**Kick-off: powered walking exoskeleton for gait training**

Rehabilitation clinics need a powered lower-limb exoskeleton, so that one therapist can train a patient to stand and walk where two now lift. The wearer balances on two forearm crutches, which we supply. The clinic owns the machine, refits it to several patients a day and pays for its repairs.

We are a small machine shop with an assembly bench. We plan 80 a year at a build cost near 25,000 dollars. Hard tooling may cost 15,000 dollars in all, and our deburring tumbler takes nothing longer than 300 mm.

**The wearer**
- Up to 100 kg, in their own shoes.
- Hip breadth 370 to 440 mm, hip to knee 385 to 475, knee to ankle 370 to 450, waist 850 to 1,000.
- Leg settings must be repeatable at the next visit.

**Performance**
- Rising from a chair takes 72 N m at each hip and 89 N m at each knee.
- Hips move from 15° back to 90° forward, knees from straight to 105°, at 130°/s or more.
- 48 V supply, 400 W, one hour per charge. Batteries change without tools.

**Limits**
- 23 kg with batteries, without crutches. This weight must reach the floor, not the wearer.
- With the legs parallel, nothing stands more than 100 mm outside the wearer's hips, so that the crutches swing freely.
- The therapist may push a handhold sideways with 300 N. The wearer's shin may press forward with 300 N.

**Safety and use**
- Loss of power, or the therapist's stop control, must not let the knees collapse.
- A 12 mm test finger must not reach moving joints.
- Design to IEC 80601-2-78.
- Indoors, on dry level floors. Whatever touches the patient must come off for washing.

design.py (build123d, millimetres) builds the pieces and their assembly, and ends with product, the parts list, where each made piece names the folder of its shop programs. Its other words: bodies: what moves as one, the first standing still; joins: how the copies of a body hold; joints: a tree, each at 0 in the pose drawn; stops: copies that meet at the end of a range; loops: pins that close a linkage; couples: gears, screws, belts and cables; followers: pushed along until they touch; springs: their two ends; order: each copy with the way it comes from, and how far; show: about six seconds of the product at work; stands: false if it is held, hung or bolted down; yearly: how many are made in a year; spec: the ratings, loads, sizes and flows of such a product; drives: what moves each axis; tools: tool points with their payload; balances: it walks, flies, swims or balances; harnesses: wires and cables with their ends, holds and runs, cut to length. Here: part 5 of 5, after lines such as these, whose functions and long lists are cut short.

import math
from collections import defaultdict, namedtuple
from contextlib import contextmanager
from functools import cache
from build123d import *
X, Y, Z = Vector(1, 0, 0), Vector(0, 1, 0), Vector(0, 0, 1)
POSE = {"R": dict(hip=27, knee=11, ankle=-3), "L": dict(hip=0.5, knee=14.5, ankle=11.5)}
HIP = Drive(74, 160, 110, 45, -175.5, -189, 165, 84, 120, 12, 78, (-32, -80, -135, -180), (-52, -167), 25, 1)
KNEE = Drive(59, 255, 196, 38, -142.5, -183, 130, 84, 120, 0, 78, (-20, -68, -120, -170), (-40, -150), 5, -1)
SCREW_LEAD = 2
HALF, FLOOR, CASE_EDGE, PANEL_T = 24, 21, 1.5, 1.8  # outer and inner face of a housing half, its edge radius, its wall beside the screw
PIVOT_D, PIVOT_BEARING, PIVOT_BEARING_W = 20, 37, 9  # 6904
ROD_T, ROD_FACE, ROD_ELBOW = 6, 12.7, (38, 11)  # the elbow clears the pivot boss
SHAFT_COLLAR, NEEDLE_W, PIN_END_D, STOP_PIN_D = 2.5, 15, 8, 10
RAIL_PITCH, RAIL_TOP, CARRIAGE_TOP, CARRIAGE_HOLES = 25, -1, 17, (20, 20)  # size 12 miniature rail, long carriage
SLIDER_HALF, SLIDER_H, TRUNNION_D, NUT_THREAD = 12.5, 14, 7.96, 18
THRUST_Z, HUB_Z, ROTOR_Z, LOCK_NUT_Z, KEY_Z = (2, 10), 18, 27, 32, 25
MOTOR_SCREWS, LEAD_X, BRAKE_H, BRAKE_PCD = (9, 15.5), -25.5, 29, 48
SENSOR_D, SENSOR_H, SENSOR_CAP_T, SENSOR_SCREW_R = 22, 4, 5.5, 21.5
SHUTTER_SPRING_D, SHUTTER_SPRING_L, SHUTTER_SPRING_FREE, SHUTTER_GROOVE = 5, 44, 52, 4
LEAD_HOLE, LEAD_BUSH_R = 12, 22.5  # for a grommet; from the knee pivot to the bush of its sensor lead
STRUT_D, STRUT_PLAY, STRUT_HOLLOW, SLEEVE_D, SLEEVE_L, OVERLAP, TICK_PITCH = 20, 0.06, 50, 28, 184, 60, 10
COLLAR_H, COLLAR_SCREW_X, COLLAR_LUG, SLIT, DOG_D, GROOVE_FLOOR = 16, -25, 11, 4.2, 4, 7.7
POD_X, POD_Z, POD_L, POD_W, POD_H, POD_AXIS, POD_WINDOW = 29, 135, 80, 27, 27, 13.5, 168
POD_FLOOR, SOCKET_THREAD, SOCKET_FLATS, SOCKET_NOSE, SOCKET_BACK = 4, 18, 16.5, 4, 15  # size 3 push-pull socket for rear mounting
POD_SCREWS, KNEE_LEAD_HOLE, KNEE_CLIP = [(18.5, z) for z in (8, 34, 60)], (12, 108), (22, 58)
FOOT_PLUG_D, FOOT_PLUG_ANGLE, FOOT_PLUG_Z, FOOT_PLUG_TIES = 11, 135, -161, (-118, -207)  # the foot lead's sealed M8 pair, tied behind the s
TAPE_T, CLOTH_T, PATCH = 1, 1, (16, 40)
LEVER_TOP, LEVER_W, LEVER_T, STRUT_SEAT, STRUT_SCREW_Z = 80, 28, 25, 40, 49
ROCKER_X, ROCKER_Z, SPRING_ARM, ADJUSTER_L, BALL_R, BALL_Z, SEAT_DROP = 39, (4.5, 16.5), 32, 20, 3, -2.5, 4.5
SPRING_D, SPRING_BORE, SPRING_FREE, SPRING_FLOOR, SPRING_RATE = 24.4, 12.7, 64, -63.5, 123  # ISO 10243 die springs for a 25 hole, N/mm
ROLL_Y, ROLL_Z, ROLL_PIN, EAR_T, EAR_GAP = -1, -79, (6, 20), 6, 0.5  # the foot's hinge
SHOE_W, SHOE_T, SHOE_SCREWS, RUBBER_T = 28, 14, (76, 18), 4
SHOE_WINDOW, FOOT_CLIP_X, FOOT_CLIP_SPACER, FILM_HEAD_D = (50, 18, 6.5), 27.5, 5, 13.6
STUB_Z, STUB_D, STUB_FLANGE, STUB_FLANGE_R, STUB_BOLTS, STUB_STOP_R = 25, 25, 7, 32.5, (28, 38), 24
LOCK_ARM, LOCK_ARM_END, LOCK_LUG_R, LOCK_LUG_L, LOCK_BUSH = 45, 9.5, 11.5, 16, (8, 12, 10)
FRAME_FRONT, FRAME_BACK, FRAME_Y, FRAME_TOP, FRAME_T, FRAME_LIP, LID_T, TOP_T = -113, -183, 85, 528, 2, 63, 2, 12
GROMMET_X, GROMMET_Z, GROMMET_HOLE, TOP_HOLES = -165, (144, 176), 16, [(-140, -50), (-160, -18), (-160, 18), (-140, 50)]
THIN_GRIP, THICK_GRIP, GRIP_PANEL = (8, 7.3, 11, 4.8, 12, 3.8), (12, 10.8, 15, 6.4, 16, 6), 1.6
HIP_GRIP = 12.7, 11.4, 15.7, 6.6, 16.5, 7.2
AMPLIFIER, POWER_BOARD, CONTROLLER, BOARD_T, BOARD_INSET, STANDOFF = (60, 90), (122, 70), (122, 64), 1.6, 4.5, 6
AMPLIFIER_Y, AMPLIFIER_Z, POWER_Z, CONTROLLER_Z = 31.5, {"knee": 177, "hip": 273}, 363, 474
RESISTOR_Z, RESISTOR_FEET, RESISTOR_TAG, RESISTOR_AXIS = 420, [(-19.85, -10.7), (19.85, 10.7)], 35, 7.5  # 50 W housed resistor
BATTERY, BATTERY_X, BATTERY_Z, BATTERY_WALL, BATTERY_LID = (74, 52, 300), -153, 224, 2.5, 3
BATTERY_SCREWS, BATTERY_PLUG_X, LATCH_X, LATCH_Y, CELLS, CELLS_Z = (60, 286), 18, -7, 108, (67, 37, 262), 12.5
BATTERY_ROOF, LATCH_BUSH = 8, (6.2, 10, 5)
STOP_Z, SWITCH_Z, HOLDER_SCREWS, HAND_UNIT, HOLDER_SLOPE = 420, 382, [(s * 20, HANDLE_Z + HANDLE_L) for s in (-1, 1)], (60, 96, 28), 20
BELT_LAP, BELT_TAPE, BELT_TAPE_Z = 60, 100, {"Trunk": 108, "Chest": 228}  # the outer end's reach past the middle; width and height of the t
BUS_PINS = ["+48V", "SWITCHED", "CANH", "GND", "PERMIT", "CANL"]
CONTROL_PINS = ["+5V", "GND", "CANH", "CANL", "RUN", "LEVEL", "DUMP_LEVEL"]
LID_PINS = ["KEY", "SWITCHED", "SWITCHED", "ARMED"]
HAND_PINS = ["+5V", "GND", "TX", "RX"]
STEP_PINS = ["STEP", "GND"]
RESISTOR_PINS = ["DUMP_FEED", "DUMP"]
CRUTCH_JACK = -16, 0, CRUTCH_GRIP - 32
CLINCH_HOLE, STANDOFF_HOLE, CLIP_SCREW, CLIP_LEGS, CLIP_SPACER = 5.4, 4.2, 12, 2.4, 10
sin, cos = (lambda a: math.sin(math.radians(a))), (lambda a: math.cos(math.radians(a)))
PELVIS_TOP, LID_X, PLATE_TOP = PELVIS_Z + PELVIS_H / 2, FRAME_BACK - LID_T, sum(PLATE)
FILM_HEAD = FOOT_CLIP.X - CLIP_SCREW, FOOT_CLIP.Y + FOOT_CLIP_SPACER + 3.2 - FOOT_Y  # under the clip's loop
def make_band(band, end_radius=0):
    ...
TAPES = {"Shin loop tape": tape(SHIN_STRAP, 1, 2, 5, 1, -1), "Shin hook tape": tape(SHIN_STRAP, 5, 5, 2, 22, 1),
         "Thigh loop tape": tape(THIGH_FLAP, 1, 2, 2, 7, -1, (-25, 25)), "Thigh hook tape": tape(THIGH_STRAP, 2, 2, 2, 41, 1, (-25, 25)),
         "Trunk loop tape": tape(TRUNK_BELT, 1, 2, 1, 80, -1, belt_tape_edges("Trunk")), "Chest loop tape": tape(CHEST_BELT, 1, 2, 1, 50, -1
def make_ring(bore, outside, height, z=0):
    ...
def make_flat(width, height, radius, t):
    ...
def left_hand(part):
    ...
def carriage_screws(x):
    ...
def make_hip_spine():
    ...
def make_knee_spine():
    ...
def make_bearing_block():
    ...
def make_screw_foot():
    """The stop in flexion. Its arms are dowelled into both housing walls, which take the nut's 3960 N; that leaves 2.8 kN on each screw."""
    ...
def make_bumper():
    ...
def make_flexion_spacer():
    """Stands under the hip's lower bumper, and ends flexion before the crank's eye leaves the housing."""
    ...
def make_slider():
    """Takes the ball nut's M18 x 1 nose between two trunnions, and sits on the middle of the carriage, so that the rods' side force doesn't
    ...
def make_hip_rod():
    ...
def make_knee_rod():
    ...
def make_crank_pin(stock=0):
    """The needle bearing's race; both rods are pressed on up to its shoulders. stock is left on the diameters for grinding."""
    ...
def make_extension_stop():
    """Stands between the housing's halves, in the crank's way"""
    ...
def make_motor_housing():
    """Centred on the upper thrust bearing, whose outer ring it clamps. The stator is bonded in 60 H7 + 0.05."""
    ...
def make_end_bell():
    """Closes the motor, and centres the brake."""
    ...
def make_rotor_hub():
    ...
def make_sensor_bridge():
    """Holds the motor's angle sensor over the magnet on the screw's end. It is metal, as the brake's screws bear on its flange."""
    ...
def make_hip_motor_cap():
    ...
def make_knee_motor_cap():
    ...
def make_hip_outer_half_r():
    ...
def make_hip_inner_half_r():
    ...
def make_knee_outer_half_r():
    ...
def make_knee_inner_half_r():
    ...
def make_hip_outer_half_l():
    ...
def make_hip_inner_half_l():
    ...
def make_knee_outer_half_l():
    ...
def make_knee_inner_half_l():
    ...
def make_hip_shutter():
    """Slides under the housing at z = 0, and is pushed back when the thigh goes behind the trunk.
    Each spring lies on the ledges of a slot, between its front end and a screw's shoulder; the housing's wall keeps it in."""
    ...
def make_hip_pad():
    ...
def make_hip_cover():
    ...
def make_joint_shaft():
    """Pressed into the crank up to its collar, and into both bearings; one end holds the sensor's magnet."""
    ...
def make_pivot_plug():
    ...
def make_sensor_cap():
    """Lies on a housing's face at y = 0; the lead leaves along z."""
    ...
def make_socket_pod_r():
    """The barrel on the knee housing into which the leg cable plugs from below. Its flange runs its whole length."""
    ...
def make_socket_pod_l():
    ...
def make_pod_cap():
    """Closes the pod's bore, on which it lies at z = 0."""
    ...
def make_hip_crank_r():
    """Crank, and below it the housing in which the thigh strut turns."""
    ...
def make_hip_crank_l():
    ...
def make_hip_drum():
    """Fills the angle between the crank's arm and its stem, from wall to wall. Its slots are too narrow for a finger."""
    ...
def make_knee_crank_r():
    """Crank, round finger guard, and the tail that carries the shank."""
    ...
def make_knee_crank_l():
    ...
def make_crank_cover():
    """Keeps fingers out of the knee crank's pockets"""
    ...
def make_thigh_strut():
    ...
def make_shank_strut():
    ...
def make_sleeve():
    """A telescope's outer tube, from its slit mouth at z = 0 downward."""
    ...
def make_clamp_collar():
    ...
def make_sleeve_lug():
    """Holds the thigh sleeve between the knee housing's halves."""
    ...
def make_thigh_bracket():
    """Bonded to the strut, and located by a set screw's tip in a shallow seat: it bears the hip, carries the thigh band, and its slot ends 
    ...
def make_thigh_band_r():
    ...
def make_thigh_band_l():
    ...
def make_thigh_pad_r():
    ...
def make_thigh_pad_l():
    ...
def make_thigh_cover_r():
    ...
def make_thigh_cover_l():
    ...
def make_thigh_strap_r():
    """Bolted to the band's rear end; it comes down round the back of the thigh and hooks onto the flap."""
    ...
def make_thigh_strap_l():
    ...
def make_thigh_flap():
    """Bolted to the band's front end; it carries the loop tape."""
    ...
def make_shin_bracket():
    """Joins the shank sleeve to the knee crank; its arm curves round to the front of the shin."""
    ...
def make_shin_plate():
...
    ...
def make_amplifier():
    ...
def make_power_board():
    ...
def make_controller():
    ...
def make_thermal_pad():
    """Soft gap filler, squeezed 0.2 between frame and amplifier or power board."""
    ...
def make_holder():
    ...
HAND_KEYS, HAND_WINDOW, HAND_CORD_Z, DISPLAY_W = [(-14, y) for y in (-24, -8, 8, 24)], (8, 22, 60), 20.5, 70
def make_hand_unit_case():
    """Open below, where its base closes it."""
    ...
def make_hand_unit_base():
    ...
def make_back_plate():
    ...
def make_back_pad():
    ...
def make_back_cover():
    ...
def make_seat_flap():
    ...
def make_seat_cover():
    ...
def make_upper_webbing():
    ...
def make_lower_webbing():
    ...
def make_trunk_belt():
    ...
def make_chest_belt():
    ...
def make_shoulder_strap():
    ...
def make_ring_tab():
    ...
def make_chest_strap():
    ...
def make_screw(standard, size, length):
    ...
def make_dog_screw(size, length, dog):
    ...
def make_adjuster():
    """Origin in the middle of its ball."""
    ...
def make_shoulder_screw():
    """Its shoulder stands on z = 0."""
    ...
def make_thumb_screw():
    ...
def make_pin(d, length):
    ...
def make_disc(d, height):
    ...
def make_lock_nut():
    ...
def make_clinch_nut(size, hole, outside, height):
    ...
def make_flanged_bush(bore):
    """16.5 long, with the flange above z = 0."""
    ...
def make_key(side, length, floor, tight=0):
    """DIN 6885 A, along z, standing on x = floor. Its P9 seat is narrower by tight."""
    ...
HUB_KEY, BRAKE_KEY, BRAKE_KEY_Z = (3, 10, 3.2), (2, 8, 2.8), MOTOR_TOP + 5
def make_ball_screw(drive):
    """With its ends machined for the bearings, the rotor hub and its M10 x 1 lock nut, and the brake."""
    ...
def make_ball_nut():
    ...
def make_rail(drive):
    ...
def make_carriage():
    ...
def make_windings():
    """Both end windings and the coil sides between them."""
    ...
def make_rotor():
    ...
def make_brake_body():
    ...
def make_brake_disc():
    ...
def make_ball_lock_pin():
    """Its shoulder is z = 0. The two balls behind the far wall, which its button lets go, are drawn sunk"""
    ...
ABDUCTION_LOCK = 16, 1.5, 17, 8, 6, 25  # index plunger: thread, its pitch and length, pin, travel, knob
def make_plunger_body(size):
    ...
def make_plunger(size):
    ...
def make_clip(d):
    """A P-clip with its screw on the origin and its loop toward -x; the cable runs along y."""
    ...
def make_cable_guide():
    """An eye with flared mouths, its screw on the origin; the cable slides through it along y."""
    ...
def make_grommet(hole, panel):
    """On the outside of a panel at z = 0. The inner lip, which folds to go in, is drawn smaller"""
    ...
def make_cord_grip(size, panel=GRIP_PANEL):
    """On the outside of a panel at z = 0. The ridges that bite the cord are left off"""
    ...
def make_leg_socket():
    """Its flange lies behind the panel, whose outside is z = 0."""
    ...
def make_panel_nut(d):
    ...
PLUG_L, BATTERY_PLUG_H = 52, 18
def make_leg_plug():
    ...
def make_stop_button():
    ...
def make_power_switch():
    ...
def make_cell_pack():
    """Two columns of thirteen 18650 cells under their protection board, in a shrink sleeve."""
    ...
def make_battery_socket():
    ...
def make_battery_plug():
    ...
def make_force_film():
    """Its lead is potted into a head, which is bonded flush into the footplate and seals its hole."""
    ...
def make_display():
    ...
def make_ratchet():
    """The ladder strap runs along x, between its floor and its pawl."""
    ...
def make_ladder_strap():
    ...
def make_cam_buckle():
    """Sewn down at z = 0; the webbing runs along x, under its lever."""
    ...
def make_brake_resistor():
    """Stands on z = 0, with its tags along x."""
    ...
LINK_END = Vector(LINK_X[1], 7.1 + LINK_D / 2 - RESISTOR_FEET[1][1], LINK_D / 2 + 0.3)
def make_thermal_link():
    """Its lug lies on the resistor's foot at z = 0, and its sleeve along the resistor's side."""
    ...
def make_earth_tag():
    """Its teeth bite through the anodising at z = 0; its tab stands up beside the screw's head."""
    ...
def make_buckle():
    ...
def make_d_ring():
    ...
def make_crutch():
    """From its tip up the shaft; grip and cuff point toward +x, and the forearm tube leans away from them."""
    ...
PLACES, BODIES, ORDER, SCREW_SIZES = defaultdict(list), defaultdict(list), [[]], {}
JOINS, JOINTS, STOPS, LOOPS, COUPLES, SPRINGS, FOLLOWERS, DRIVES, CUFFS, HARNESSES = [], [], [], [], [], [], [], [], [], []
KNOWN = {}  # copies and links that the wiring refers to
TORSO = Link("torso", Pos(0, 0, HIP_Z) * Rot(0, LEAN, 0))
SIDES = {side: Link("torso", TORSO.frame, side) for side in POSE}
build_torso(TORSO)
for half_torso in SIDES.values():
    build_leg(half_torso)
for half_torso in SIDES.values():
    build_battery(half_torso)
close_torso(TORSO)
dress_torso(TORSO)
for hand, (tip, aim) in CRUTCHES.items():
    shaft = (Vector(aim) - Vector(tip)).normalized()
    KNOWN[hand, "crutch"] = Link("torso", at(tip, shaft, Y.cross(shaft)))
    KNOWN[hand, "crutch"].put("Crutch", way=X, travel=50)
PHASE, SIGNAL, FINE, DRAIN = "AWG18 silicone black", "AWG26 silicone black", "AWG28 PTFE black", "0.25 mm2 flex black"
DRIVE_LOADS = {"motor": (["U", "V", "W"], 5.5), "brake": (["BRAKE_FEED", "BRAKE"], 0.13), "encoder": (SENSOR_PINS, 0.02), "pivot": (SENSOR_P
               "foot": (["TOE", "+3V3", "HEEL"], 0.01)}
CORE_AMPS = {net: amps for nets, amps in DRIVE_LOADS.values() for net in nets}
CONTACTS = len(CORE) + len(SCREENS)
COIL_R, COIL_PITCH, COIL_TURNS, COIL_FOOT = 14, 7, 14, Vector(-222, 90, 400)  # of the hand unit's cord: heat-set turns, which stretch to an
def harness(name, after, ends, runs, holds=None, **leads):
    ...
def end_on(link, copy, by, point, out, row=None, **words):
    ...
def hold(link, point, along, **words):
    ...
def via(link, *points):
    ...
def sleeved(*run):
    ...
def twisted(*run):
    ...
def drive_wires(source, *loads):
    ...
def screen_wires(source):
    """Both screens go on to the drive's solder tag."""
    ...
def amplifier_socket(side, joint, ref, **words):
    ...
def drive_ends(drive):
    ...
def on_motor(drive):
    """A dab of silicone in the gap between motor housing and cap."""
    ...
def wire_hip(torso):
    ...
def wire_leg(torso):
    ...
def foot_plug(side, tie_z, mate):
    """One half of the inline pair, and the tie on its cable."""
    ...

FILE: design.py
def wire_knee(side):
    drive, (inline, tie) = KNOWN[side, "knee"], foot_plug(side, FOOT_PLUG_TIES[0], "foot.plug")
    case, base, thigh, tube, (x, z) = drive["case"], drive["base"], drive["thigh"], KNOWN[side, "shank"]["tube"], KNEE_LEAD_HOLE
    cups = [*PolarLocations(1.9, 3), *PolarLocations(5, CONTACTS - 3)]  # the phases within a ring of signals
    pins = {str(k): drive["pod"].point(cup.position + Vector(0, -POD_AXIS, SOCKET_BACK)) for k, cup in enumerate(cups, 1)}
    harness(f"{side} knee", drive["open"],
            {"socket": end_on(drive["pod"], drive["socket"], "solder", (0, -POD_AXIS, SOCKET_BACK), Z, X, pins=pins, after=drive["socket"]), **drive_ends(drive),
             "foot": {**inline, "fitted_in_place": True}},
            [["socket", 60, *via(thigh, (POD_X, -33, POD_WINDOW - 4), (POD_X + 2, -18, POD_WINDOW + 2)), "fork", 65, "top"], twisted("top", 50, "motor"), ["top", 28, "earth"],
             twisted("top", 65, base.point(-32, 0, 5), "can", 90, *via(base, (-31, -2, drive["top"] - 8), (-18, 0, drive["top"] + 9)), "encoder"), ["can", 38, "brake"],
             twisted("fork", 160, *via(thigh, (42, -4, 140), (25, -4, 100), (23, -15, 72)), case.point(7, -19, 52), "wall"),
             sleeved("wall", 31, *via(drive["face"], (0, 7, 25), (0, -1, 21.5)), "pivot"),
             ["fork", 145, *via(case, (24, 6, 145), (x, HALF - 8, z + 4), (x - 2, HALF + 6, z - 8)), "clip"],
             sleeved("clip", 195, *via(tube, (-5, 3, 0), (-21, 16, -70)), "tie", 14, "foot")],
            {"fork": hold(thigh, (44, -4, POD_WINDOW + 2), (1, 0.5, 0.3)), "top": hold(base, (LEAD_X - 2, 0, -24), Z), "clip": KNOWN[side, "knee clip"],
             "can": on_motor(drive), "wall": hold(drive["face"], (0, HALF - FLOOR + 1.2, 35), Z, by="glue", on=drive["half"]), "tie": tie},
            wires=drive_wires("socket", *DRIVE_LOADS) + screen_wires("socket"))


def wire_foot(side):
    """The insole's own lead: clipped on the foot, tied above the ankle, and with a loop for the shank's length."""
    shank, foot, (inline, tie) = KNOWN[side, "shank"], KNOWN[side, "foot"], foot_plug(side, FOOT_PLUG_TIES[1], "knee.foot")
    harness(f"{side} foot", foot["film"], {"film": end_on(foot["foot"], foot["film"], "lead", (*FILM_HEAD, PLATE_TOP), Z, X), "plug": inline},
            [["film", SHOE_T / 2, "clip", 170, shank["lower"].point(-30, 28, -5), "lever", 205, *via(shank["tube"], (-8, 32, -325), (-24, 48, -285), (-22, 30, -245)), "tie", 16.6, "plug"]],
            {"clip": foot["clip"], "lever": hold(shank["lower"], (0, LEVER_T / 2 + 2, 65), Z, tie=foot["lever"]), "tie": tie},
            cables=[{"kind": "3x0.14 PUR robot cable", "d": 3.8, "from": "film", "to": "plug",
                     "cores": [[net, str(k), str(k), colour, CORE_AMPS[net]] for k, (net, colour) in enumerate(zip(DRIVE_LOADS["foot"][0], ("black", "brown", "blue")), 1)]}])


def wire_supply(torso, inlet, outlets):
    side, battery, power = torso.side, KNOWN[torso.side, "battery"], KNOWN[0, POWER_Z]
    bay, (x, y), top = battery["bay"], TOP_HOLES[0], (BATTERY_PLUG_X, FRAME_Y - LATCH_Y)
    pair = [["GND", "a.1", "b.1", "AWG16 silicone black", 8], [f"PACK_{side}", "a.2", "b.2", "AWG16 silicone red", 8]]
    harness(f"{side} cells", battery["socket"], {"a": end_on(bay, battery["cells"], "lead", (*top, CELLS_Z + CELLS[2]), Z, Y, pitch=7.2),
                                                 "b": end_on(bay, battery["socket"], "solder", (*top, BATTERY[2] - 12), -Z, Y, pitch=7.2)}, [["a", 12.5, "b"]], wires=pair)
    harness(f"{side} battery", battery["plug"],
            {"a": end_on(bay, battery["socket"], "XT60", (*top, BATTERY[2] + BATTERY_PLUG_H), Z, Y, drawn=battery["plug"], keyed="either fits"),
             "b": {"board": power, "ref": inlet, "fitted_in_place": True, "keyed": "either fits"}},
            [sleeved("a", 115, torso.point(x + 3, -80, FRAME_TOP + 50), "grip", 175, *via(torso, (x - 8, y, 480), (-172, -42, 415)), "b")], {"grip": KNOWN[side, "top grip"]}, wires=pair)
    for joint, ref, length, points in zip(("hip", "knee"), outlets, (60, 148), ([(-166, -36, 323)], [(-158, -12, 310), (-160, -14, 240)])):
        harness(f"{side} {joint} supply", "@R top block", {"a": {"board": power, "ref": ref, "keyed": "either fits"}, "b": amplifier_socket(side, joint, "J1", keyed="either fits")},
                [twisted("a", length, *via(torso, *points), "b")],
                wires=[[f"+48V_{int(ref[1]) - 2}>+48V", "a.1", "b.1", "AWG18 silicone red", 5.5], ["GND", "a.4", "b.4", PHASE, 5.5],
                       *[[BUS_PINS[k - 1], f"a.{k}", f"b.{k}", f"AWG24 silicone {colour}", amps]
                         for k, colour, amps in ((2, "orange", 0.05), (3, "yellow", 0.05), (5, "white", 0.2), (6, "green", 0.05))]])


def wire_controls(torso):
    power, controller, unit, crutch = KNOWN[0, POWER_Z], KNOWN[0, CONTROLLER_Z], KNOWN["hand unit"], KNOWN["R", "crutch"]
    harness("Controller", "@R top block", {"a": {"board": power, "ref": "J7"}, "b": {"board": controller, "ref": "J1"}},
            [twisted("a", 100, *via(torso, (-146, 56, 392), (-146, 44, 436)), "b")],
            wires=[[net, f"a.{k}", f"b.{k}", f"AWG24 silicone {colour}", 0.2]
                   for k, (net, colour) in enumerate(zip(CONTROL_PINS, ("red", "black", "yellow", "green", "white", "blue", "grey")), 1)])
    harness("Lid", "Switch nut-2", {"board": {"board": power, "ref": "J8", "after": "@R lid"},
                                    "switch": end_on(torso, "Power switch-1", "solder", (LID_X + 24, 0, SWITCH_Z), X, Z),
                                    "stop": end_on(torso, "Stop button-1", "solder", (LID_X + 28, 0, STOP_Z), X, Z)},
            [["board", 110, *via(torso, (-160, -55, 368), (-165, -28, 364)), "fork", 30, "switch"], ["fork", 60, "stop"]], {"fork": hold(torso, (-145, -20, 376), (1, 0.5, 1))},
            wires=[[net, f"board.{k}", pin, "AWG24 silicone orange", 0.86] for k, (net, pin) in enumerate(zip(LID_PINS, ("switch.1", "switch.2", "stop.1", "stop.2")), 1)])
    tags = {name: end_on(torso.on(RESISTOR_SEAT), "Brake resistor-1", "solder", (s * (RESISTOR_TAG - 2), 0, RESISTOR_AXIS + 1.5), Z, X) for name, s in (("near", -1), ("far", 1))}
    into, out_of = (end_on(KNOWN["thermal link"], "Thermal link-1", "lead", LINK_END + Z * s * 1.4, -X, Y) for s in (-1, 1))
    harness("Resistor", "@R top block", {"board": {"board": power, "ref": "J9"}, "link": into, "far": tags["far"]},
            [twisted("board", 70, torso.point(-154, -66, 372), "fork"), ["fork", 66, torso.point(-131, -24, 405), "link"], ["fork", 115, torso.point(-142, 0, 434), "far"]],
            {"fork": hold(torso, (-146, -58, 408), (0, 1, 1))},
            wires=[[net, f"board.{k}", f"{end}.1", "AWG18 silicone white", 3.9] for k, (net, end) in enumerate(zip(RESISTOR_PINS, ("link", "far")), 1)])
    harness("Thermal link", "@R top block", {"link": out_of, "near": tags["near"]}, [["link", 41, "near"]], wires=[["DUMP_LINK", "link.1", "near.1", "AWG18 silicone white", 3.9]])
    coil = [COIL_FOOT + Vector(-COIL_R * cos(a), COIL_R * sin(a), COIL_PITCH * a / 360) for a in range(0, 360 * COIL_TURNS + 1, 45)]
    harness("Hand unit", "@R top block",
            {"board": {"board": controller, "ref": "J2", "fitted_in_place": True}, "unit": end_on(unit, "Display-1", "solder", (0, DISPLAY_W / 2, HAND_CORD_Z), Y, X, after="Display-1")},
            [["board", 80, torso.point(-156, 26, 503), "top", 260, *via(torso, (-168, 30, FRAME_TOP + 40), (-195, 70, FRAME_TOP + 20)), "clip"], ["case", 12, "unit"],
             {"via": ["clip", 1330, *via(torso, (-202, 76, 366), (-224, 68, 364), (-235, 72, 388), *coil, (-235, 104, 504), (-232, 110, 518), (-229, 104, 531)),
                      unit.point(0, 85, HAND_CORD_Z), "case"], "dressed": True}],
            {"top": KNOWN["hand unit", "top grip"], "clip": KNOWN["lid clip", 1], "case": KNOWN["unit grip"]},
            cables=[{"kind": "4x0.14 coiled cable", "d": 3.8, "from": "board", "to": "unit",
                     "cores": [[net, str(k), str(k), colour, 0.06] for k, (net, colour) in enumerate(zip(HAND_PINS, ("brown", "white", "green", "yellow")), 1)]}])
    harness("Step button", "@R top block",
            {"board": {"board": controller, "ref": "J3", "fitted_in_place": True}, "grip": end_on(crutch, "Crutch-1", "jack", CRUTCH_JACK, -X, Y, after="Crutch-2")},
            [["board", 64, torso.point(-156, -20, 503), "top", 260, *via(torso, (-168, -30, FRAME_TOP + 40), (-195, -70, FRAME_TOP + 20)), "lid", 355, "clip",
              715, [-165, -170, 925], [-95, -295, 840], [20, -345, 785], [170, -350, 765], "grip"]],
            {"top": KNOWN["step button", "top grip"], "lid": KNOWN["lid clip", -1], "clip": KNOWN["cord clip"]},
            cables=[{"kind": "2x0.14 cable", "d": 3.8, "from": "board", "to": "grip",
                     "cores": [[net, str(k), str(k), colour, 0.01] for k, (net, colour) in enumerate(zip(STEP_PINS, ("brown", "white")), 1)]}])


for half_torso, sockets in zip(SIDES.values(), (("J1", ("J3", "J4")), ("J2", ("J5", "J6")))):
    wire_supply(half_torso, *sockets)
    wire_hip(half_torso)
    wire_leg(half_torso)
    wire_knee(half_torso.side)
    wire_foot(half_torso.side)
wire_controls(TORSO)


def copies(piece, part=None):
    part = part or make_screw(*SCREW_SIZES[piece])
    return [place * part for place in PLACES[piece]]


if __name__ == "__main__":
    assembly = Compound(children=[
        *copies("Torso frame", make_torso_frame()),  # Torso frame
        *copies("Lid", make_lid()),  # Lid
        *copies("Top block", make_top_block()),  # Top block
        *copies("Pelvis block", make_pelvis_block()),  # Pelvis block
        *copies("Width slide", make_width_slide()),  # Width slide
        *copies("Hip knuckle R", make_hip_knuckle_r()),  # Hip knuckle R
        *copies("Hip knuckle L", make_hip_knuckle_l()),  # Hip knuckle L
        *copies("Abduction stub", make_abduction_stub()),  # Abduction stub
        *copies("Stub cap", make_stub_cap()),  # Stub cap
        *copies("Handle", make_handle()),  # Handle
        *copies("Handle bar", make_handle_bar()),  # Handle bar
        *copies("Binding strip", make_binding_strip()),  # Binding strip
        *copies("Holder", make_holder()),  # Holder
        *copies("Hand unit case", make_hand_unit_case()),  # Hand unit case
        *copies("Hand unit base", make_hand_unit_base()),  # Hand unit base
        *copies("Battery case R", make_battery_case_r()),  # Battery case R
        *copies("Battery case L", make_battery_case_l()),  # Battery case L
        *copies("Battery lid", make_battery_lid()),  # Battery lid
        *copies("Battery shelf", make_battery_shelf()),  # Battery shelf
        *copies("Amplifier", make_amplifier()),  # Amplifier
        *copies("Power board", make_power_board()),  # Power board
        *copies("Controller", make_controller()),  # Controller
        *copies("Thermal pad", make_thermal_pad()),  # Thermal pad
        *copies("Back plate", make_back_plate()),  # Back plate
        *copies("Back pad", make_back_pad()),  # Back pad
        *copies("Back cover", make_back_cover()),  # Back cover
        *copies("Ring tab", make_ring_tab()),  # Ring tab
        *copies("Seat flap", make_seat_flap()),  # Seat flap
        *copies("Trunk belt", make_trunk_belt()),  # Trunk belt
        *copies("Chest belt", make_chest_belt()),  # Chest belt
        *copies("Shoulder strap", make_shoulder_strap()),  # Shoulder strap
        *copies("Upper webbing", make_upper_webbing()),  # Upper webbing
        *copies("Lower webbing", make_lower_webbing()),  # Lower webbing
        *copies("Chest strap", make_chest_strap()),  # Chest strap
        *copies("Hip spine", make_hip_spine()),  # Hip spine
        *copies("Knee spine", make_knee_spine()),  # Knee spine
        *copies("Bearing block", make_bearing_block()),  # Bearing block
        *copies("Screw foot", make_screw_foot()),  # Screw foot
        *copies("Bumper", make_bumper()),  # Bumper
        *copies("Flexion spacer", make_flexion_spacer()),  # Flexion spacer
        *copies("Slider", make_slider()),  # Slider
        *copies("Hip rod", make_hip_rod()),  # Hip rod
        *copies("Knee rod", make_knee_rod()),  # Knee rod
        *copies("Crank pin", make_crank_pin()),  # Crank pin
        *copies("Extension stop", make_extension_stop()),  # Extension stop
        *copies("Motor housing", make_motor_housing()),  # Motor housing
        *copies("End bell", make_end_bell()),  # End bell
        *copies("Rotor hub", make_rotor_hub()),  # Rotor hub
        *copies("Sensor bridge", make_sensor_bridge()),  # Sensor bridge
        *copies("Hip motor cap", make_hip_motor_cap()),  # Hip motor cap
        *copies("Knee motor cap", make_knee_motor_cap()),  # Knee motor cap
        *copies("Hip outer half R", make_hip_outer_half_r()),  # Hip outer half R
        *copies("Hip outer half L", make_hip_outer_half_l()),  # Hip outer half L
        *copies("Hip inner half R", make_hip_inner_half_r()),  # Hip inner half R
        *copies("Hip inner half L", make_hip_inner_half_l()),  # Hip inner half L
        *copies("Knee outer half R", make_knee_outer_half_r()),  # Knee outer half R
        *copies("Knee outer half L", make_knee_outer_half_l()),  # Knee outer half L
        *copies("Knee inner half R", make_knee_inner_half_r()),  # Knee inner half R
        *copies("Knee inner half L", make_knee_inner_half_l()),  # Knee inner half L
        *copies("Joint shaft", make_joint_shaft()),  # Joint shaft
        *copies("Pivot plug", make_pivot_plug()),  # Pivot plug
        *copies("Hip pad", make_hip_pad()),  # Hip pad
        *copies("Sensor cap", make_sensor_cap()),  # Sensor cap
        *copies("Cable guide", make_cable_guide()),  # Cable guide
        *copies("Socket pod R", make_socket_pod_r()),  # Socket pod R
        *copies("Socket pod L", make_socket_pod_l()),  # Socket pod L
        *copies("Hip crank R", make_hip_crank_r()),  # Hip crank R
        *copies("Hip crank L", make_hip_crank_l()),  # Hip crank L
        *copies("Knee crank R", make_knee_crank_r()),  # Knee crank R
        *copies("Knee crank L", make_knee_crank_l()),  # Knee crank L
        *copies("Thigh strut", make_thigh_strut()),  # Thigh strut
        *copies("Shank strut", make_shank_strut()),  # Shank strut
        *copies("Sleeve", make_sleeve()),  # Sleeve
        *copies("Clamp collar", make_clamp_collar()),  # Clamp collar
        *copies("Sleeve lug", make_sleeve_lug()),  # Sleeve lug
        *copies("Thigh bracket", make_thigh_bracket()),  # Thigh bracket
        *copies("Thigh band R", make_thigh_band_r()),  # Thigh band R
        *copies("Thigh band L", make_thigh_band_l()),  # Thigh band L
        *copies("Thigh pad R", make_thigh_pad_r()),  # Thigh pad R
        *copies("Thigh pad L", make_thigh_pad_l()),  # Thigh pad L
        *copies("Thigh strap R", make_thigh_strap_r()),  # Thigh strap R
        *copies("Thigh strap L", make_thigh_strap_l()),  # Thigh strap L
        *copies("Shin bracket", make_shin_bracket()),  # Shin bracket
        *copies("Shin plate", make_shin_plate()),  # Shin plate
        *copies("Shin shell", make_shin_shell()),  # Shin shell
        *copies("Shin pad", make_shin_pad()),  # Shin pad
        *copies("Shin strap", make_shin_strap()),  # Shin strap
        *copies("Ankle lever", make_ankle_lever()),  # Ankle lever
        *copies("Ankle housing", make_ankle_housing()),  # Ankle housing
        *copies("Ankle cover", make_ankle_cover()),  # Ankle cover
        *copies("Spring seat", make_spring_seat()),  # Spring seat
        *copies("Toe spring R", make_ankle_spring("R", 1)),  # Toe spring R
        *copies("Toe spring L", make_ankle_spring("L", 1)),  # Toe spring L
        *copies("Heel spring R", make_ankle_spring("R", -1)),  # Heel spring R
        *copies("Heel spring L", make_ankle_spring("L", -1)),  # Heel spring L
        *copies("Ankle block", make_ankle_block()),  # Ankle block
        *copies("Ankle shoe", make_ankle_shoe()),  # Ankle shoe
        *copies("Footplate R", make_footplate_r()),  # Footplate R
        *copies("Footplate L", make_footplate_l()),  # Footplate L
        *copies("Sensor mat R", make_sensor_mat_r()),  # Sensor mat R
        *copies("Sensor mat L", make_sensor_mat_l()),  # Sensor mat L
        *copies("Sole R", make_sole_r()),  # Sole R
        *copies("Sole L", make_sole_l()),  # Sole L
        *copies("Tread", make_tread()),  # Tread
        *copies("Heel cup", make_heel_cup()),  # Heel cup
        *copies("Binding R", make_binding_r()),  # Binding R
        *copies("Binding L", make_binding_l()),  # Binding L
        *copies("Binding tab R", make_binding_tab_r()),  # Binding tab R
        *copies("Binding tab L", make_binding_tab_l()),  # Binding tab L
        *copies("Thigh flap", make_thigh_flap()),  # Thigh flap
        *copies("Thigh cover R", make_thigh_cover_r()),  # Thigh cover R
        *copies("Thigh cover L", make_thigh_cover_l()),  # Thigh cover L
        *copies("Shin cover", make_shin_cover()),  # Shin cover
        *copies("Hip cover", make_hip_cover()),  # Hip cover
        *copies("Seat cover", make_seat_cover()),  # Seat cover
        *copies("Hip drum", make_hip_drum()),  # Hip drum
        *copies("Hip shutter", make_hip_shutter()),  # Hip shutter
        *copies("Crank cover", make_crank_cover()),  # Crank cover
        *copies("Pod cap", make_pod_cap()),  # Pod cap
        *copies("Ladder strap", make_ladder_strap()),  # Ladder strap
        *copies("Hip ball screw", make_ball_screw(HIP)),  # Hip ball screw
        *copies("Hip ball nut", make_ball_nut()),  # Hip ball nut
        *copies("Hip rail", make_rail(HIP)),  # Hip rail
        *copies("Hip carriage", make_carriage()),  # Hip carriage
        *copies("Knee ball screw", make_ball_screw(KNEE)),  # Knee ball screw
        *copies("Knee ball nut", make_ball_nut()),  # Knee ball nut
        *copies("Knee rail", make_rail(KNEE)),  # Knee rail
        *copies("Knee carriage", make_carriage()),  # Knee carriage
        *copies("Motor stator", make_ring(54, 60, 10)),  # Motor stator
        *copies("Motor windings", make_windings()),  # Motor windings
        *copies("Motor rotor", make_rotor()),  # Motor rotor
        *copies("Brake body", make_brake_body()),  # Brake body
        *copies("Brake disc", make_brake_disc()),  # Brake disc
        *copies("Angle sensor", make_disc(SENSOR_D, SENSOR_H)),  # Angle sensor
        *copies("Sensor magnet", make_disc(6, 2.5)),  # Sensor magnet
        *copies("Thrust bearing inner ring", make_ring(10, 15.1, 8)),  # Thrust bearing inner ring
        *copies("Thrust bearing outer ring", make_ring(15.5, 26, 8)),  # Thrust bearing outer ring
        *copies("Foot bearing inner ring", make_ring(8, 10.6, 5)),  # Foot bearing inner ring
        *copies("Foot bearing outer ring", make_ring(11, 16, 5)),  # Foot bearing outer ring
        *copies("Pivot bearing inner ring", make_ring(PIVOT_D, 25.4, PIVOT_BEARING_W)),  # Pivot bearing inner ring
        *copies("Pivot bearing outer ring", make_ring(25.6, PIVOT_BEARING, PIVOT_BEARING_W)),  # Pivot bearing outer ring
        *copies("Needle bearing", make_ring(10.03, 14.02, NEEDLE_W)),  # Needle bearing
        *copies("Rod bush", make_ring(8.02, 10, ROD_T)),  # Rod bush
        *copies("Ankle bush", make_ring(10.04, 12, LEVER_T)),  # Ankle bush
        *copies("Rotation bush", make_ring(20.02, 23, 15)),  # Rotation bush
        *copies("Flanged bush 20", make_flanged_bush(STRUT_D)),  # Flanged bush 20
        *copies("Flanged bush 25", make_flanged_bush(STUB_D)),  # Flanged bush 25
        *copies("Ankle pin", make_pin(10.012, 32)),  # Ankle pin
        *copies("Ankle adjuster", make_adjuster()),  # Ankle adjuster
        *copies("Roll pin", make_pin(ROLL_PIN[0] + 0.01, ROLL_PIN[1])),  # Roll pin
        *copies("Roll bush", make_ring(ROLL_PIN[0] + 0.04, ROLL_PIN[0] + 2, EAR_T)),  # Roll bush
        *copies("Dowel 5x10", make_pin(5, 10)),  # Dowel 5x10
        *copies("Dowel 5x20", make_pin(5, 20)),  # Dowel 5x20
        *copies("Dowel 8x24", make_pin(8, 24)),  # Dowel 8x24
        *copies("Rotation stop pin", make_pin(5.01, 20)),  # Rotation stop pin
        *copies("Abduction stop pin", make_pin(8.012, 16)),  # Abduction stop pin
        *copies("Hub key", make_key(*HUB_KEY)),  # Hub key
        *copies("Brake key", make_key(*BRAKE_KEY)),  # Brake key
        *copies("Lock nut", make_lock_nut()),  # Lock nut
        *copies("Clinch nut", make_clinch_nut(4, CLINCH_HOLE, 7.9, 2)),  # Clinch nut
        *copies("Clinch nut M3", make_clinch_nut(3, STANDOFF_HOLE, 6.3, 1.5)),  # Clinch nut M3
        *copies("Standoff", make_ring(3, STANDOFF_HOLE, STANDOFF)),  # Standoff
        *copies("Insert", make_ring(3, 4, 4, -4)),  # Insert
        *copies("Clamp washer", make_ring(8.4, 16, 1.6)),  # Clamp washer
        *copies("Bright washer", make_ring(6.4, 12, 1.6)),  # Bright washer
        *copies("Dog screw 12", make_dog_screw(6, 12, DOG_D)),  # Dog screw 12
        *copies("Dog screw 6", make_dog_screw(4, 6, 2.5)),  # Dog screw 6
        *copies("Shoulder screw", make_shoulder_screw()),  # Shoulder screw
        *copies("Shutter spring", make_ring(SHUTTER_SPRING_D - 0.8, SHUTTER_SPRING_D, SHUTTER_SPRING_L)),  # Shutter spring
        *copies("Thumb screw", make_thumb_screw()),  # Thumb screw
        *copies("Latch bush", make_ring(*LATCH_BUSH)),  # Latch bush
        *copies("Lock bush", make_ring(LOCK_BUSH[0] + 0.04, LOCK_BUSH[1] + 0.02, LOCK_BUSH[2])),  # Lock bush
        *copies("Rotation lock pin", make_ball_lock_pin()),  # Rotation lock pin
        *copies("Abduction lock body", make_plunger_body(ABDUCTION_LOCK)),  # Abduction lock body
        *copies("Abduction lock pin", make_plunger(ABDUCTION_LOCK)),  # Abduction lock pin
        *copies("Cable clip 4", make_clip(4)),  # Cable clip 4
        *copies("Cable clip 7", make_clip(7)),  # Cable clip 7
        *copies("Cable clip 8", make_clip(8)),  # Cable clip 8
        *copies("Clip spacer", make_ring(4.3, 8, CLIP_SPACER)),  # Clip spacer
        *copies("Short spacer", make_ring(4.3, 8, FOOT_CLIP_SPACER)),  # Short spacer
        *copies("Lead grommet", make_grommet(LEAD_HOLE, HALF - FLOOR)),  # Lead grommet
        *copies("Lead bush", make_ring(4.5, 6, HALF - FLOOR)),  # Lead bush
        *copies("Cord grip 8", make_cord_grip(THIN_GRIP)),  # Cord grip 8
        *copies("Cord grip 12", make_cord_grip(THICK_GRIP)),  # Cord grip 12
        *copies("Cord grip 12.7", make_cord_grip(HIP_GRIP, FRAME_T)),  # Cord grip 12.7
        *copies("Binding washer", make_ring(4.3, 12, 1)),  # Binding washer
        *copies("Grommet", make_grommet(GROMMET_HOLE, FRAME_T)),  # Grommet
        *copies("Leg socket", make_leg_socket()),  # Leg socket
        *copies("Socket nut", make_panel_nut(SOCKET_THREAD)),  # Socket nut
        *copies("Leg plug", make_leg_plug()),  # Leg plug
        *copies("Stop button", make_stop_button()),  # Stop button
        *copies("Power switch", make_power_switch()),  # Power switch
        *copies("Switch nut", make_panel_nut(16)),  # Switch nut
        *copies("Brake resistor", make_brake_resistor()),  # Brake resistor
        *copies("Thermal link", make_thermal_link()),  # Thermal link
        *copies("Earth tag", make_earth_tag()),  # Earth tag
        *copies("Cell pack", make_cell_pack()),  # Cell pack
        *copies("Battery socket", make_battery_socket()),  # Battery socket
        *copies("Battery plug", make_battery_plug()),  # Battery plug

        *copies("Display", make_display()),  # Display
        *copies("Holder magnet", make_disc(20, 3)),  # Holder magnet
        *copies("Force sensor R", make_force_film()),  # Force sensor R
        *copies("Force sensor L", left_hand(make_force_film())),  # Force sensor L
        *copies("Ratchet", make_ratchet()),  # Ratchet
        *copies("Buckle", make_buckle()),  # Buckle
        *copies("Cam buckle", make_cam_buckle()),  # Cam buckle
        *copies("Hook tape", make_flat(BELT_TAPE, BELT_TAPE, 3, TAPE_T)),  # Hook tape
        *copies("Trunk loop tape", make_band(TAPES["Trunk loop tape"])),  # Trunk loop tape
        *copies("Chest loop tape", make_band(TAPES["Chest loop tape"])),  # Chest loop tape
        *copies("Thigh loop tape", make_band(TAPES["Thigh loop tape"])),  # Thigh loop tape
        *copies("Thigh hook tape", make_band(TAPES["Thigh hook tape"])),  # Thigh hook tape
        *copies("Shin loop tape", make_band(TAPES["Shin loop tape"])),  # Shin loop tape
        *copies("Shin hook tape", make_band(TAPES["Shin hook tape"])),  # Shin hook tape
        *copies("Pad fastener", make_flat(*PATCH, 3, TAPE_T)),  # Pad fastener
        *copies("Belt ring", make_d_ring()),  # Belt ring
        *copies("Crutch", make_crutch()),  # Crutch
        *copies("Countersunk screw M3x8"),  # Countersunk screw M3x8
        *copies("Countersunk screw M4x10"),  # Countersunk screw M4x10
        *copies("Countersunk screw M4x12"),  # Countersunk screw M4x12
        *copies("Countersunk screw M4x16"),  # Countersunk screw M4x16
        *copies("Countersunk screw M5x20"),  # Countersunk screw M5x20
        *copies("Countersunk screw M6x16"),  # Countersunk screw M6x16
        *copies("Cap screw M3x6"),  # Cap screw M3x6
        *copies("Cap screw M3x10"),  # Cap screw M3x10
        *copies("Cap screw M3x35"),  # Cap screw M3x35
        *copies("Cap screw M6x20"),  # Cap screw M6x20
        *copies("Cap screw M8x20"),  # Cap screw M8x20
        *copies("Cap screw M8x25"),  # Cap screw M8x25
        *copies("Button screw M2.5x12"),  # Button screw M2.5x12
        *copies("Button screw M3x5"),  # Button screw M3x5
        *copies("Button screw M3x6"),  # Button screw M3x6
        *copies("Button screw M3x10"),  # Button screw M3x10
        *copies("Button screw M4x5"),  # Button screw M4x5
        *copies("Button screw M4x8"),  # Button screw M4x8
        *copies("Button screw M4x10"),  # Button screw M4x10
        *copies("Button screw M4x12"),  # Button screw M4x12
        *copies("Button screw M4x16"),  # Button screw M4x16
        *copies("Button screw M4x20"),  # Button screw M4x20
        *copies("Button screw M4x35"),  # Button screw M4x35
        *copies("Button screw M5x10"),  # Button screw M5x10
        *copies("Button screw M5x14"),  # Button screw M5x14
        *copies("Button screw M5x16"),  # Button screw M5x16
        *copies("Button screw M5x20"),  # Button screw M5x20
        *copies("Button screw M6x10"),  # Button screw M6x10
        *copies("Button screw M6x12"),  # Button screw M6x12
        *copies("Button screw M6x20"),  # Button screw M6x20
        *copies("Button screw M6x35"),  # Button screw M6x35
        *copies("Set screw M6x16"),  # Set screw M6x16
    ])


# ======== The product
def thread(male, d, pitch, start, end):
    return {"male": male, "d": d, "pitch": pitch, "from": [0, 0, start], "to": [0, 0, end]}


def unit(name, material, finish, grams, *threads, **words):
    return {"bought": name, "material": material, "finish": finish, "grams": grams, **({"threads": threads} if threads else {}), **words}


BLACK_ANODISED = "black anodised"
ALLOY_7075, ALLOY_6061, SHEET_5052 = ("aluminium 7075-T6", BLACK_ANODISED), ("aluminium 6061-T6", BLACK_ANODISED), ("aluminium 5052-H32", BLACK_ANODISED)
STRUT = "aluminium 7075-T6", "#3a3b3e anodised"
STEEL, STAINLESS = ("alloy steel 42CrMo4", "blackened steel"), ("stainless steel 303", "stainless steel")
PRINTED, ABS, ACETAL = ("ASA", "#1e1e20 plastic"), ("ABS", "black plastic"), ("acetal (POM)", "black plastic")
RESIN = "resin", "black plastic"
FOAM, CLOTH, BOARD = ("foam", "black foam"), ("fabric", "black fabric"), ("FR4", "green")
RUBBER, RED_RUBBER = ("rubber NR", "black rubber"), ("rubber NR", "#8c1a1e rubber")
MADE = {
    SHEET_5052: ["Torso frame", "Lid"],
    ALLOY_6061: ["Top block", "Stub cap", "Handle", "Battery shelf", "Motor housing", "End bell", "Sensor bridge", "Flexion spacer", "Pivot plug", "Socket pod R", "Socket pod L"],
    ALLOY_7075: ["Pelvis block", "Width slide", "Hip knuckle R", "Hip knuckle L", "Abduction stub", "Handle bar", "Binding strip", "Hip spine",
        "Knee spine", "Bearing block", "Screw foot", "Hip rod", "Knee rod", "Rotor hub", "Hip outer half R", "Hip outer half L", "Hip inner half R",
        "Hip inner half L", "Knee outer half R", "Knee outer half L", "Knee inner half R", "Knee inner half L", "Hip crank R", "Hip crank L",
        "Knee crank R", "Knee crank L", "Sleeve", "Clamp collar", "Sleeve lug", "Thigh bracket", "Thigh band R", "Thigh band L", "Shin bracket", "Shin plate",
        "Ankle lever", "Ankle housing", "Ankle cover", "Ankle shoe", "Footplate R", "Footplate L"],
    ("steel DC01", "black paint"): ["Holder"],
    PRINTED: ["Hand unit case", "Cable guide", "Hip drum"],
    ("PC-ABS V0", "black plastic"): ["Battery case R", "Battery case L", "Battery lid"],
    ABS: ["Hand unit base", "Back plate", "Hip motor cap", "Knee motor cap", "Shin shell", "Crank cover"],
    RESIN: ["Sensor cap", "Pod cap"],
    BOARD: ["Amplifier", "Power board", "Controller"],
    ("silicone", "grey rubber"): ["Thermal pad"],
    FOAM: ["Back pad", "Seat flap", "Hip pad", "Thigh pad R", "Thigh pad L", "Shin pad", "Tread"],
    CLOTH: ["Back cover", "Ring tab", "Trunk belt", "Chest belt", "Shoulder strap", "Upper webbing", "Lower webbing", "Chest strap", "Thigh strap R",
        "Thigh strap L", "Thigh flap", "Thigh cover R", "Thigh cover L", "Shin cover", "Hip cover", "Seat cover", "Shin strap",
        "Binding R", "Binding L", "Binding tab R", "Binding tab L"],
    RUBBER: ["Bumper", "Ankle block", "Sensor mat R", "Sensor mat L"],
    STEEL: ["Slider", "Extension stop", "Spring seat"],
    ("bearing steel 100Cr6", "ground steel"): ["Crank pin"],
    STAINLESS: ["Joint shaft"],
    STRUT: ["Thigh strut", "Shank strut"],
    RED_RUBBER: ["Sole R", "Sole L"],
    ACETAL: ["Heel cup", "Hip shutter"],
}
MOTOR = "frameless torque motor 60 x 10, bore 33, 0.5 N m, 1.4 N m peak, 48 V 5.5 A, 4000 rpm"
BRAKE = "power-off holding brake with friction plate, 1 N m, 48 V 6 W, bore 8, 56 x 29"
THRUST = "angular contact ball bearing 7000, 10 x 26 x 8, for pairing, sealed"
PIVOT = "sealed ball bearing 6904-2RS, 20 x 37 x 9"
CARRIAGE_THREADS = [{"male": False, "d": 3, "pitch": 0.5, "from": list(p.position), "to": list(p.position + X * 3.5)} for p in carriage_screws(CARRIAGE_TOP)]
BOUGHT = {
    "Hip ball screw": unit(f"ball screw and nose-thread nut 12 x {SCREW_LEAD}, thread {2 - HIP.foot} long, 5 kN static", "bearing steel", "bright steel", 186, thread(True, 10, 1, LOCK_NUT_Z - 1.5, LOCK_NUT_Z + 13.5)),
    "Hip ball nut": unit(f"ball screw and nose-thread nut 12 x {SCREW_LEAD}, thread {2 - HIP.foot} long, 5 kN static", "bearing steel", "grey steel", 75, thread(True, NUT_THREAD, 1, -SLIDER_H / 2, 5)),
    "Hip rail": unit(f"profile rail and carriage miniature 12, long carriage, rail {HIP.rail} long, 5.9 kN static", "bearing steel", "ground steel", 104),
    "Hip carriage": unit(f"profile rail and carriage miniature 12, long carriage, rail {HIP.rail} long, 5.9 kN static", "bearing steel", "ground steel", 54, *CARRIAGE_THREADS),
    "Knee ball screw": unit(f"ball screw and nose-thread nut 12 x {SCREW_LEAD}, thread {2 - KNEE.foot} long, 5 kN static", "bearing steel", "bright steel", 160, thread(True, 10, 1, LOCK_NUT_Z - 1.5, LOCK_NUT_Z + 13.5)),
    "Knee ball nut": unit(f"ball screw and nose-thread nut 12 x {SCREW_LEAD}, thread {2 - KNEE.foot} long, 5 kN static", "bearing steel", "grey steel", 75, thread(True, NUT_THREAD, 1, -SLIDER_H / 2, 5)),
    "Knee rail": unit(f"profile rail and carriage miniature 12, long carriage, rail {KNEE.rail} long, 5.9 kN static", "bearing steel", "ground steel", 83),
    "Knee carriage": unit(f"profile rail and carriage miniature 12, long carriage, rail {KNEE.rail} long, 5.9 kN static", "bearing steel", "ground steel", 54, *CARRIAGE_THREADS),
    "Motor stator": unit(MOTOR, "laminated silicon steel", "steel", 41),
    "Motor windings": unit(MOTOR, "copper on steel teeth, potted", "copper", 97),
    "Motor rotor": unit(MOTOR, "steel ring with neodymium magnets", "nickel", 54),
    "Brake body": unit(BRAKE, "mild steel S235", "zinc steel", 305),
    "Brake disc": unit(BRAKE, "steel hub, aluminium disc with linings", "black linings", 25),
    "Angle sensor": unit("absolute magnetic angle encoder 22 x 4, 14 bit, RS-485, 5 V 20 mA", "potted module", "green plastic", 4),
    "Sensor magnet": unit("diametric magnet 6 x 2.5", "neodymium", "nickel", 0.5),
    "Thrust bearing inner ring": unit(THRUST, "bearing steel", "steel", 6),
    "Thrust bearing outer ring": unit(THRUST, "bearing steel", "steel", 13),
    "Foot bearing inner ring": {"bought": "BEARING 688"},
    "Foot bearing outer ring": {"bought": "BEARING 688"},
    "Pivot bearing inner ring": unit(PIVOT, "bearing steel", "steel", 13),
    "Pivot bearing outer ring": unit(PIVOT, "bearing steel", "steel", 24),
    "Needle bearing": unit("drawn cup needle bearing HK1015, 10 x 14 x 15", "bearing steel", "steel", 6),
    "Rod bush": unit("wrapped PTFE bush 8 x 10 x 6", "bronze and PTFE on steel", "bronze", 1.2),
    "Ankle bush": unit("wrapped PTFE bush 10 x 12 x 25", "bronze and PTFE on steel", "bronze", 6),
    "Roll bush": unit("wrapped PTFE bush 6 x 8 x 6", "bronze and PTFE on steel", "bronze", 0.9),
    "Rotation bush": unit("wrapped PTFE bush 20 x 23 x 15", "bronze and PTFE on steel", "bronze", 11),
    "Flanged bush 20": unit("flanged composite bush 20 x 23 x 16.5, flange 30", "bronze and PTFE on steel", "bronze", 16),
    "Flanged bush 25": unit("flanged composite bush 25 x 28 x 16.5, flange 35", "bronze and PTFE on steel", "bronze", 19),
    "Ankle pin": unit("hardened dowel pin ISO 8734 10 m6 x 32, 60 HRC, ground", "bearing steel", "blackened steel", 20),
    "Roll pin": unit("hardened dowel pin ISO 8734 6 m6 x 20, 60 HRC, ground", "bearing steel", "blackened steel", 4.4),
    "Ankle adjuster": unit("ball point set screw M8 x 20, hardened, with nylon locking patch", "steel", "blackened steel", 5.5, thread(True, 8, 1.25, ADJUSTER_L - BALL_R, 2)),
    **{f"{name} spring {side}": unit(f"die spring ISO 10243 red 25 x {SPRING_FREE}, free length {SPRING_FREE}, {SPRING_RATE} N/mm, shot peened, {name.lower()} {side}", "spring steel", "red paint", 99)
       for name in ("Toe", "Heel") for side in POSE},
    "Dowel 5x10": {"bought": "ISO2338 5x10", "finish": "blackened steel"},
    "Dowel 5x20": {"bought": "ISO2338 5x20", "finish": "blackened steel"},
    "Dowel 8x24": {"bought": "ISO2338 8x24", "finish": "blackened steel"},
    "Rotation stop pin": unit("hardened dowel pin ISO 8734 5 m6 x 20, 60 HRC, ground", "bearing steel", "blackened steel", 3),
    "Abduction stop pin": unit("hardened dowel pin ISO 8734 8 m6 x 16, 60 HRC, ground", "bearing steel", "blackened steel", 6),
    "Hub key": unit("parallel key DIN 6885 A 3 x 3 x 10", "steel C45", "steel", 0.7),
    "Brake key": unit("parallel key DIN 6885 A 2 x 2 x 8", "steel C45", "steel", 0.2),
    "Lock nut": {"bought": "ISO10511 M10x1"},
    "Clinch nut": {"bought": "CLINCH M4"},
    "Clinch nut M3": {"bought": "CLINCH M3"},
    "Standoff": {"bought": "STANDOFF M3x6"},
    "Insert": {"bought": "INSERT M3x4"},
    "Clamp washer": {"bought": "ISO7089 M8"},
    "Bright washer": {"bought": "ISO7089 M6", "finish": "chrome"},
    "Dog screw 12": unit("dog point set screw ISO 4028 M6 x 12", "steel", "blackened steel", 1.9, thread(True, 6, 1, 0, -9)),
    "Dog screw 6": unit("dog point set screw ISO 4028 M4 x 6", "steel", "blackened steel", 0.4, thread(True, 4, 0.7, 0, -4)),
    "Shoulder screw": unit("slotted shoulder screw DIN 923 M3 x 6", "steel", "blackened steel", 1.3, thread(True, 3, 0.5, 0, -4.5)),
    "Shutter spring": unit(f"compression spring, wire 0.4, outside {SHUTTER_SPRING_D}, 26 coils, free length {SHUTTER_SPRING_FREE}, 0.11 N/mm", "spring steel", "blackened steel", 0.37),
    "Thumb screw": unit("knurled thumb screw M6 x 20", "steel, plastic head", "black plastic", 9, thread(True, 6, 1, 3, -17)),
    "Latch bush": unit("steel spacer M6, 10 x 5", "stainless steel 303", "stainless steel", 1.9),
    "Rotation lock pin": unit("ball lock pin 8 x 40, round handle, stainless, 28 kN double shear", "stainless steel 304", "black plastic", 31),
    "Lock bush": unit("hardened press-fit bush DIN 179 A 8 x 12 x 10, 60 HRC, ground", "bearing steel", "blackened steel", 5),
    "Abduction lock body": unit("short index plunger M16x1.5, pin 8, travel 6, with rest position", "steel", "blackened steel", 22, thread(True, *ABDUCTION_LOCK[:2], 0, -ABDUCTION_LOCK[2])),
    "Abduction lock pin": unit("short index plunger M16x1.5, pin 8, travel 6, with rest position", "hardened steel pin with a PA6 knob", "black plastic", 22),
    "Cable clip 4": unit("closed P-clip for a 4 mm cable, M4", "PA6", "black plastic", 0.7, flexible=True),
    "Cable clip 7": unit("closed P-clip for a 7 mm cable, M4", "PA6", "black plastic", 0.7, flexible=True),
    "Cable clip 8": unit("closed P-clip for a 8 mm cable, M4", "PA6", "black plastic", 0.7, flexible=True),
    "Clip spacer": unit("aluminium spacer M4, 8 x 10", "aluminium", "black paint", 1),
    "Short spacer": unit("aluminium spacer M4, 8 x 5", "aluminium", "black paint", 0.5),
    "Lead grommet": unit("open grommet, 8 bore, 12 hole, 3 panel", "rubber", "black rubber", 0.9, flexible=True),
    "Lead bush": unit("insulating bush 4.5 x 6 x 3", "PC", "black plastic", 0.05),
    "Cord grip 8": unit("strain relief bushing, hole 8 x 7.3, round cord 3.8", "PA6", "black plastic", 0.6),
    "Cord grip 12": unit("strain relief bushing, hole 12 x 10.8, round cord 6", "PA6", "black plastic", 1.7),
    "Cord grip 12.7": unit("strain relief bushing, hole 12.7 x 11.4, round cord 7.2, holds 150 N", "PA6", "black plastic", 1.8),
    "Binding washer": unit("large washer ISO 7093 M4", "steel", "blackened steel", 0.8),
    "Grommet": unit("open grommet, 12 bore, 16 hole, 2 panel", "rubber", "black rubber", 1.4, flexible=True),
    "Leg socket": unit("push-pull hybrid panel socket size 3, rear mounting, 3 x 15 A and 11 x 3 A, 250 V", "brass", "blackened steel", 24, thread(True, SOCKET_THREAD, 1, SOCKET_NOSE, -POD_FLOOR)),
    "Socket nut": unit("slotted ring nut M18 x 1", "brass", "blackened steel", 3, thread(False, SOCKET_THREAD, 1, 0, 3)),
    "Leg plug": unit("push-pull hybrid cable plug size 3, screened, 3 x 15 A and 11 x 3 A, 250 V", "brass", "blackened steel", 48),
    "Stop button": unit("emergency stop button 16 mm, 30 mm head, twist release, 1 NC, 60 V 1 A", "PA6", "red plastic", 20, thread(True, 16, 1, 0, -28)),
    "Power switch": unit("latching push switch 16 mm, 60 V 1 A", "stainless steel", "blackened steel", 14, thread(True, 16, 1, 0, -24)),
    "Switch nut": unit("knurled fixing ring M16 x 1", "PA6", "black plastic", 0.5, thread(False, 16, 1, 0, 3)),
    "Brake resistor": unit("aluminium-housed wirewound resistor 15 ohm, size 50 W, fivefold for 5 s", "aluminium", "aluminium", 32),
    "Thermal link": unit("one-shot thermal fuse in an insulated sleeve with an M3 lug, opens at 84 C, 60 V DC 10 A", "tinned copper", "tin", 3),
    "Earth tag": unit("bent solder tag M4 with locking teeth", "tinned phosphor bronze", "tin", 0.3),
    "Cell pack": unit("lithium-ion pack 13S2P 18650, 48 V 5 Ah, 30 A peak, with protection board and thermistor", "cells in shrink sleeve", "blue plastic", 1220),
    "Battery socket": unit("XT60 flanged panel socket, 30 A 500 V", "PA6", "black plastic", 5),
    "Battery plug": unit("XT60 cable plug with hood, 30 A 500 V", "PA6", "black plastic", 6),
    "Display": unit("serial LCD module with four keys, 5 V 60 mA", "module", "grey plastic", 35),
    "Holder magnet": {"bought": "MAGNET 20x3"},
    "Force sensor R": unit("force-sensing insole film, toe and heel cell, right, 3.3 V, sealed, with a potted lead", "PET film", "amber plastic", 5),
    "Force sensor L": unit("force-sensing insole film, toe and heel cell, left, 3.3 V, sealed, with a potted lead", "PET film", "amber plastic", 5),
    "Ratchet": unit("binding ratchet buckle for a 20 mm ladder strap", "aluminium", "aluminium", 14, thread(False, 4, 0.7, 0, 4)),
    "Ladder strap": unit("toothed ladder strap 20 x 135, for a binding ratchet", "TPU", "black plastic", 7),
    "Buckle": unit("chest buckle with side release, for 25 mm webbing", "acetal (POM)", "black plastic", 9),
    "Cam buckle": unit("cam buckle clip for 25 mm webbing, sew-on, 700 N", "acetal (POM)", "black plastic", 8),
    "Hook tape": unit("sew-on hook tape 100 wide", "fabric", "black fabric", 3),
    **{f"{name} tape": unit(f"sew-on {name.split()[1]} tape {width} wide, cut {length} long", "fabric", "black fabric", round(width * length * 0.0003, 1))
       for name, width, length in (("Trunk loop", 100, 440), ("Chest loop", 100, 420), ("Thigh loop", 50, 275), ("Thigh hook", 50, 155), ("Shin loop", 50, 210), ("Shin hook", 50, 120))},
    "Pad fastener": unit("low-profile hook-and-loop pair 16 x 40, peels apart; both halves have a washable adhesive back", "fabric", "black fabric", 0.4),
    "Belt ring": unit("D-ring 38 mm", "steel", "grey steel", 13),
    "Crutch": unit("forearm crutch with cuff, rubber tip, and a step button with a jack socket in its grip, 130 kg", "aluminium tube", "black paint", 600),
    **{piece: {"bought": "{} M{}x{}".format(*size), "finish": "blackened steel"} for piece, size in SCREW_SIZES.items()},
}


def stance(seconds, right, left):
    return {"move": {f"{side} {joint}": angle - POSE[side][joint] for side, angles in zip(POSE, (right, left)) for joint, angle in zip(POSE[side], angles)}, "seconds": seconds}


LEADING, TRAILING = (tuple(angles.values()) for angles in POSE.values())
STANDING, LATE_STANCE, SWINGING, REACHING = (24, 22, 11), (13, 19, 11.5), (40, 62, 4), (42, 30, 0)

product = {
    "name": "Ekso lower-limb walking exoskeleton",
    "yearly": 80,
    "pieces": {**{piece: {"folder": piece.lower().replace(" ", "_"), "material": material, "finish": finish}
                  for (material, finish), pieces in MADE.items() for piece in pieces}, **BOUGHT},
    "bodies": BODIES,
    "joins": JOINS,
    "joints": JOINTS,
    "stops": STOPS,
    "loops": LOOPS,
    "couples": COUPLES,
    "springs": SPRINGS,
    "followers": FOLLOWERS,
    "drives": DRIVES,
    "tools": CUFFS,
    "harnesses": HARNESSES,
    "order": ORDER[0],
    "balances": True,
    "stands": False,  # it is worn
    "show": [stance(1.1, STANDING, SWINGING), stance(0.9, LATE_STANCE, REACHING), stance(0.8, TRAILING, LEADING),
             stance(1.1, SWINGING, STANDING), stance(0.9, REACHING, LATE_STANCE), stance(0.8, LEADING, TRAILING)],
    "spec": {"grams": 23000 + 2 * 600,  # with batteries, and two crutches
             "volts": 48, "watts": 400, "run_hours": 1,
             # a wearer of 100 kg rises from a chair; the therapist steadies them by a handle
             "loads": [{"joint": "R hip", "newton_metres": 72}, {"joint": "R knee", "newton_metres": 89},
                       {"on": "Shin shell-1", "newtons": 300, "way": [1, 0, 0]}, {"on": "Handle-1", "newtons": 300, "way": [0, 1, 0]}]},
}
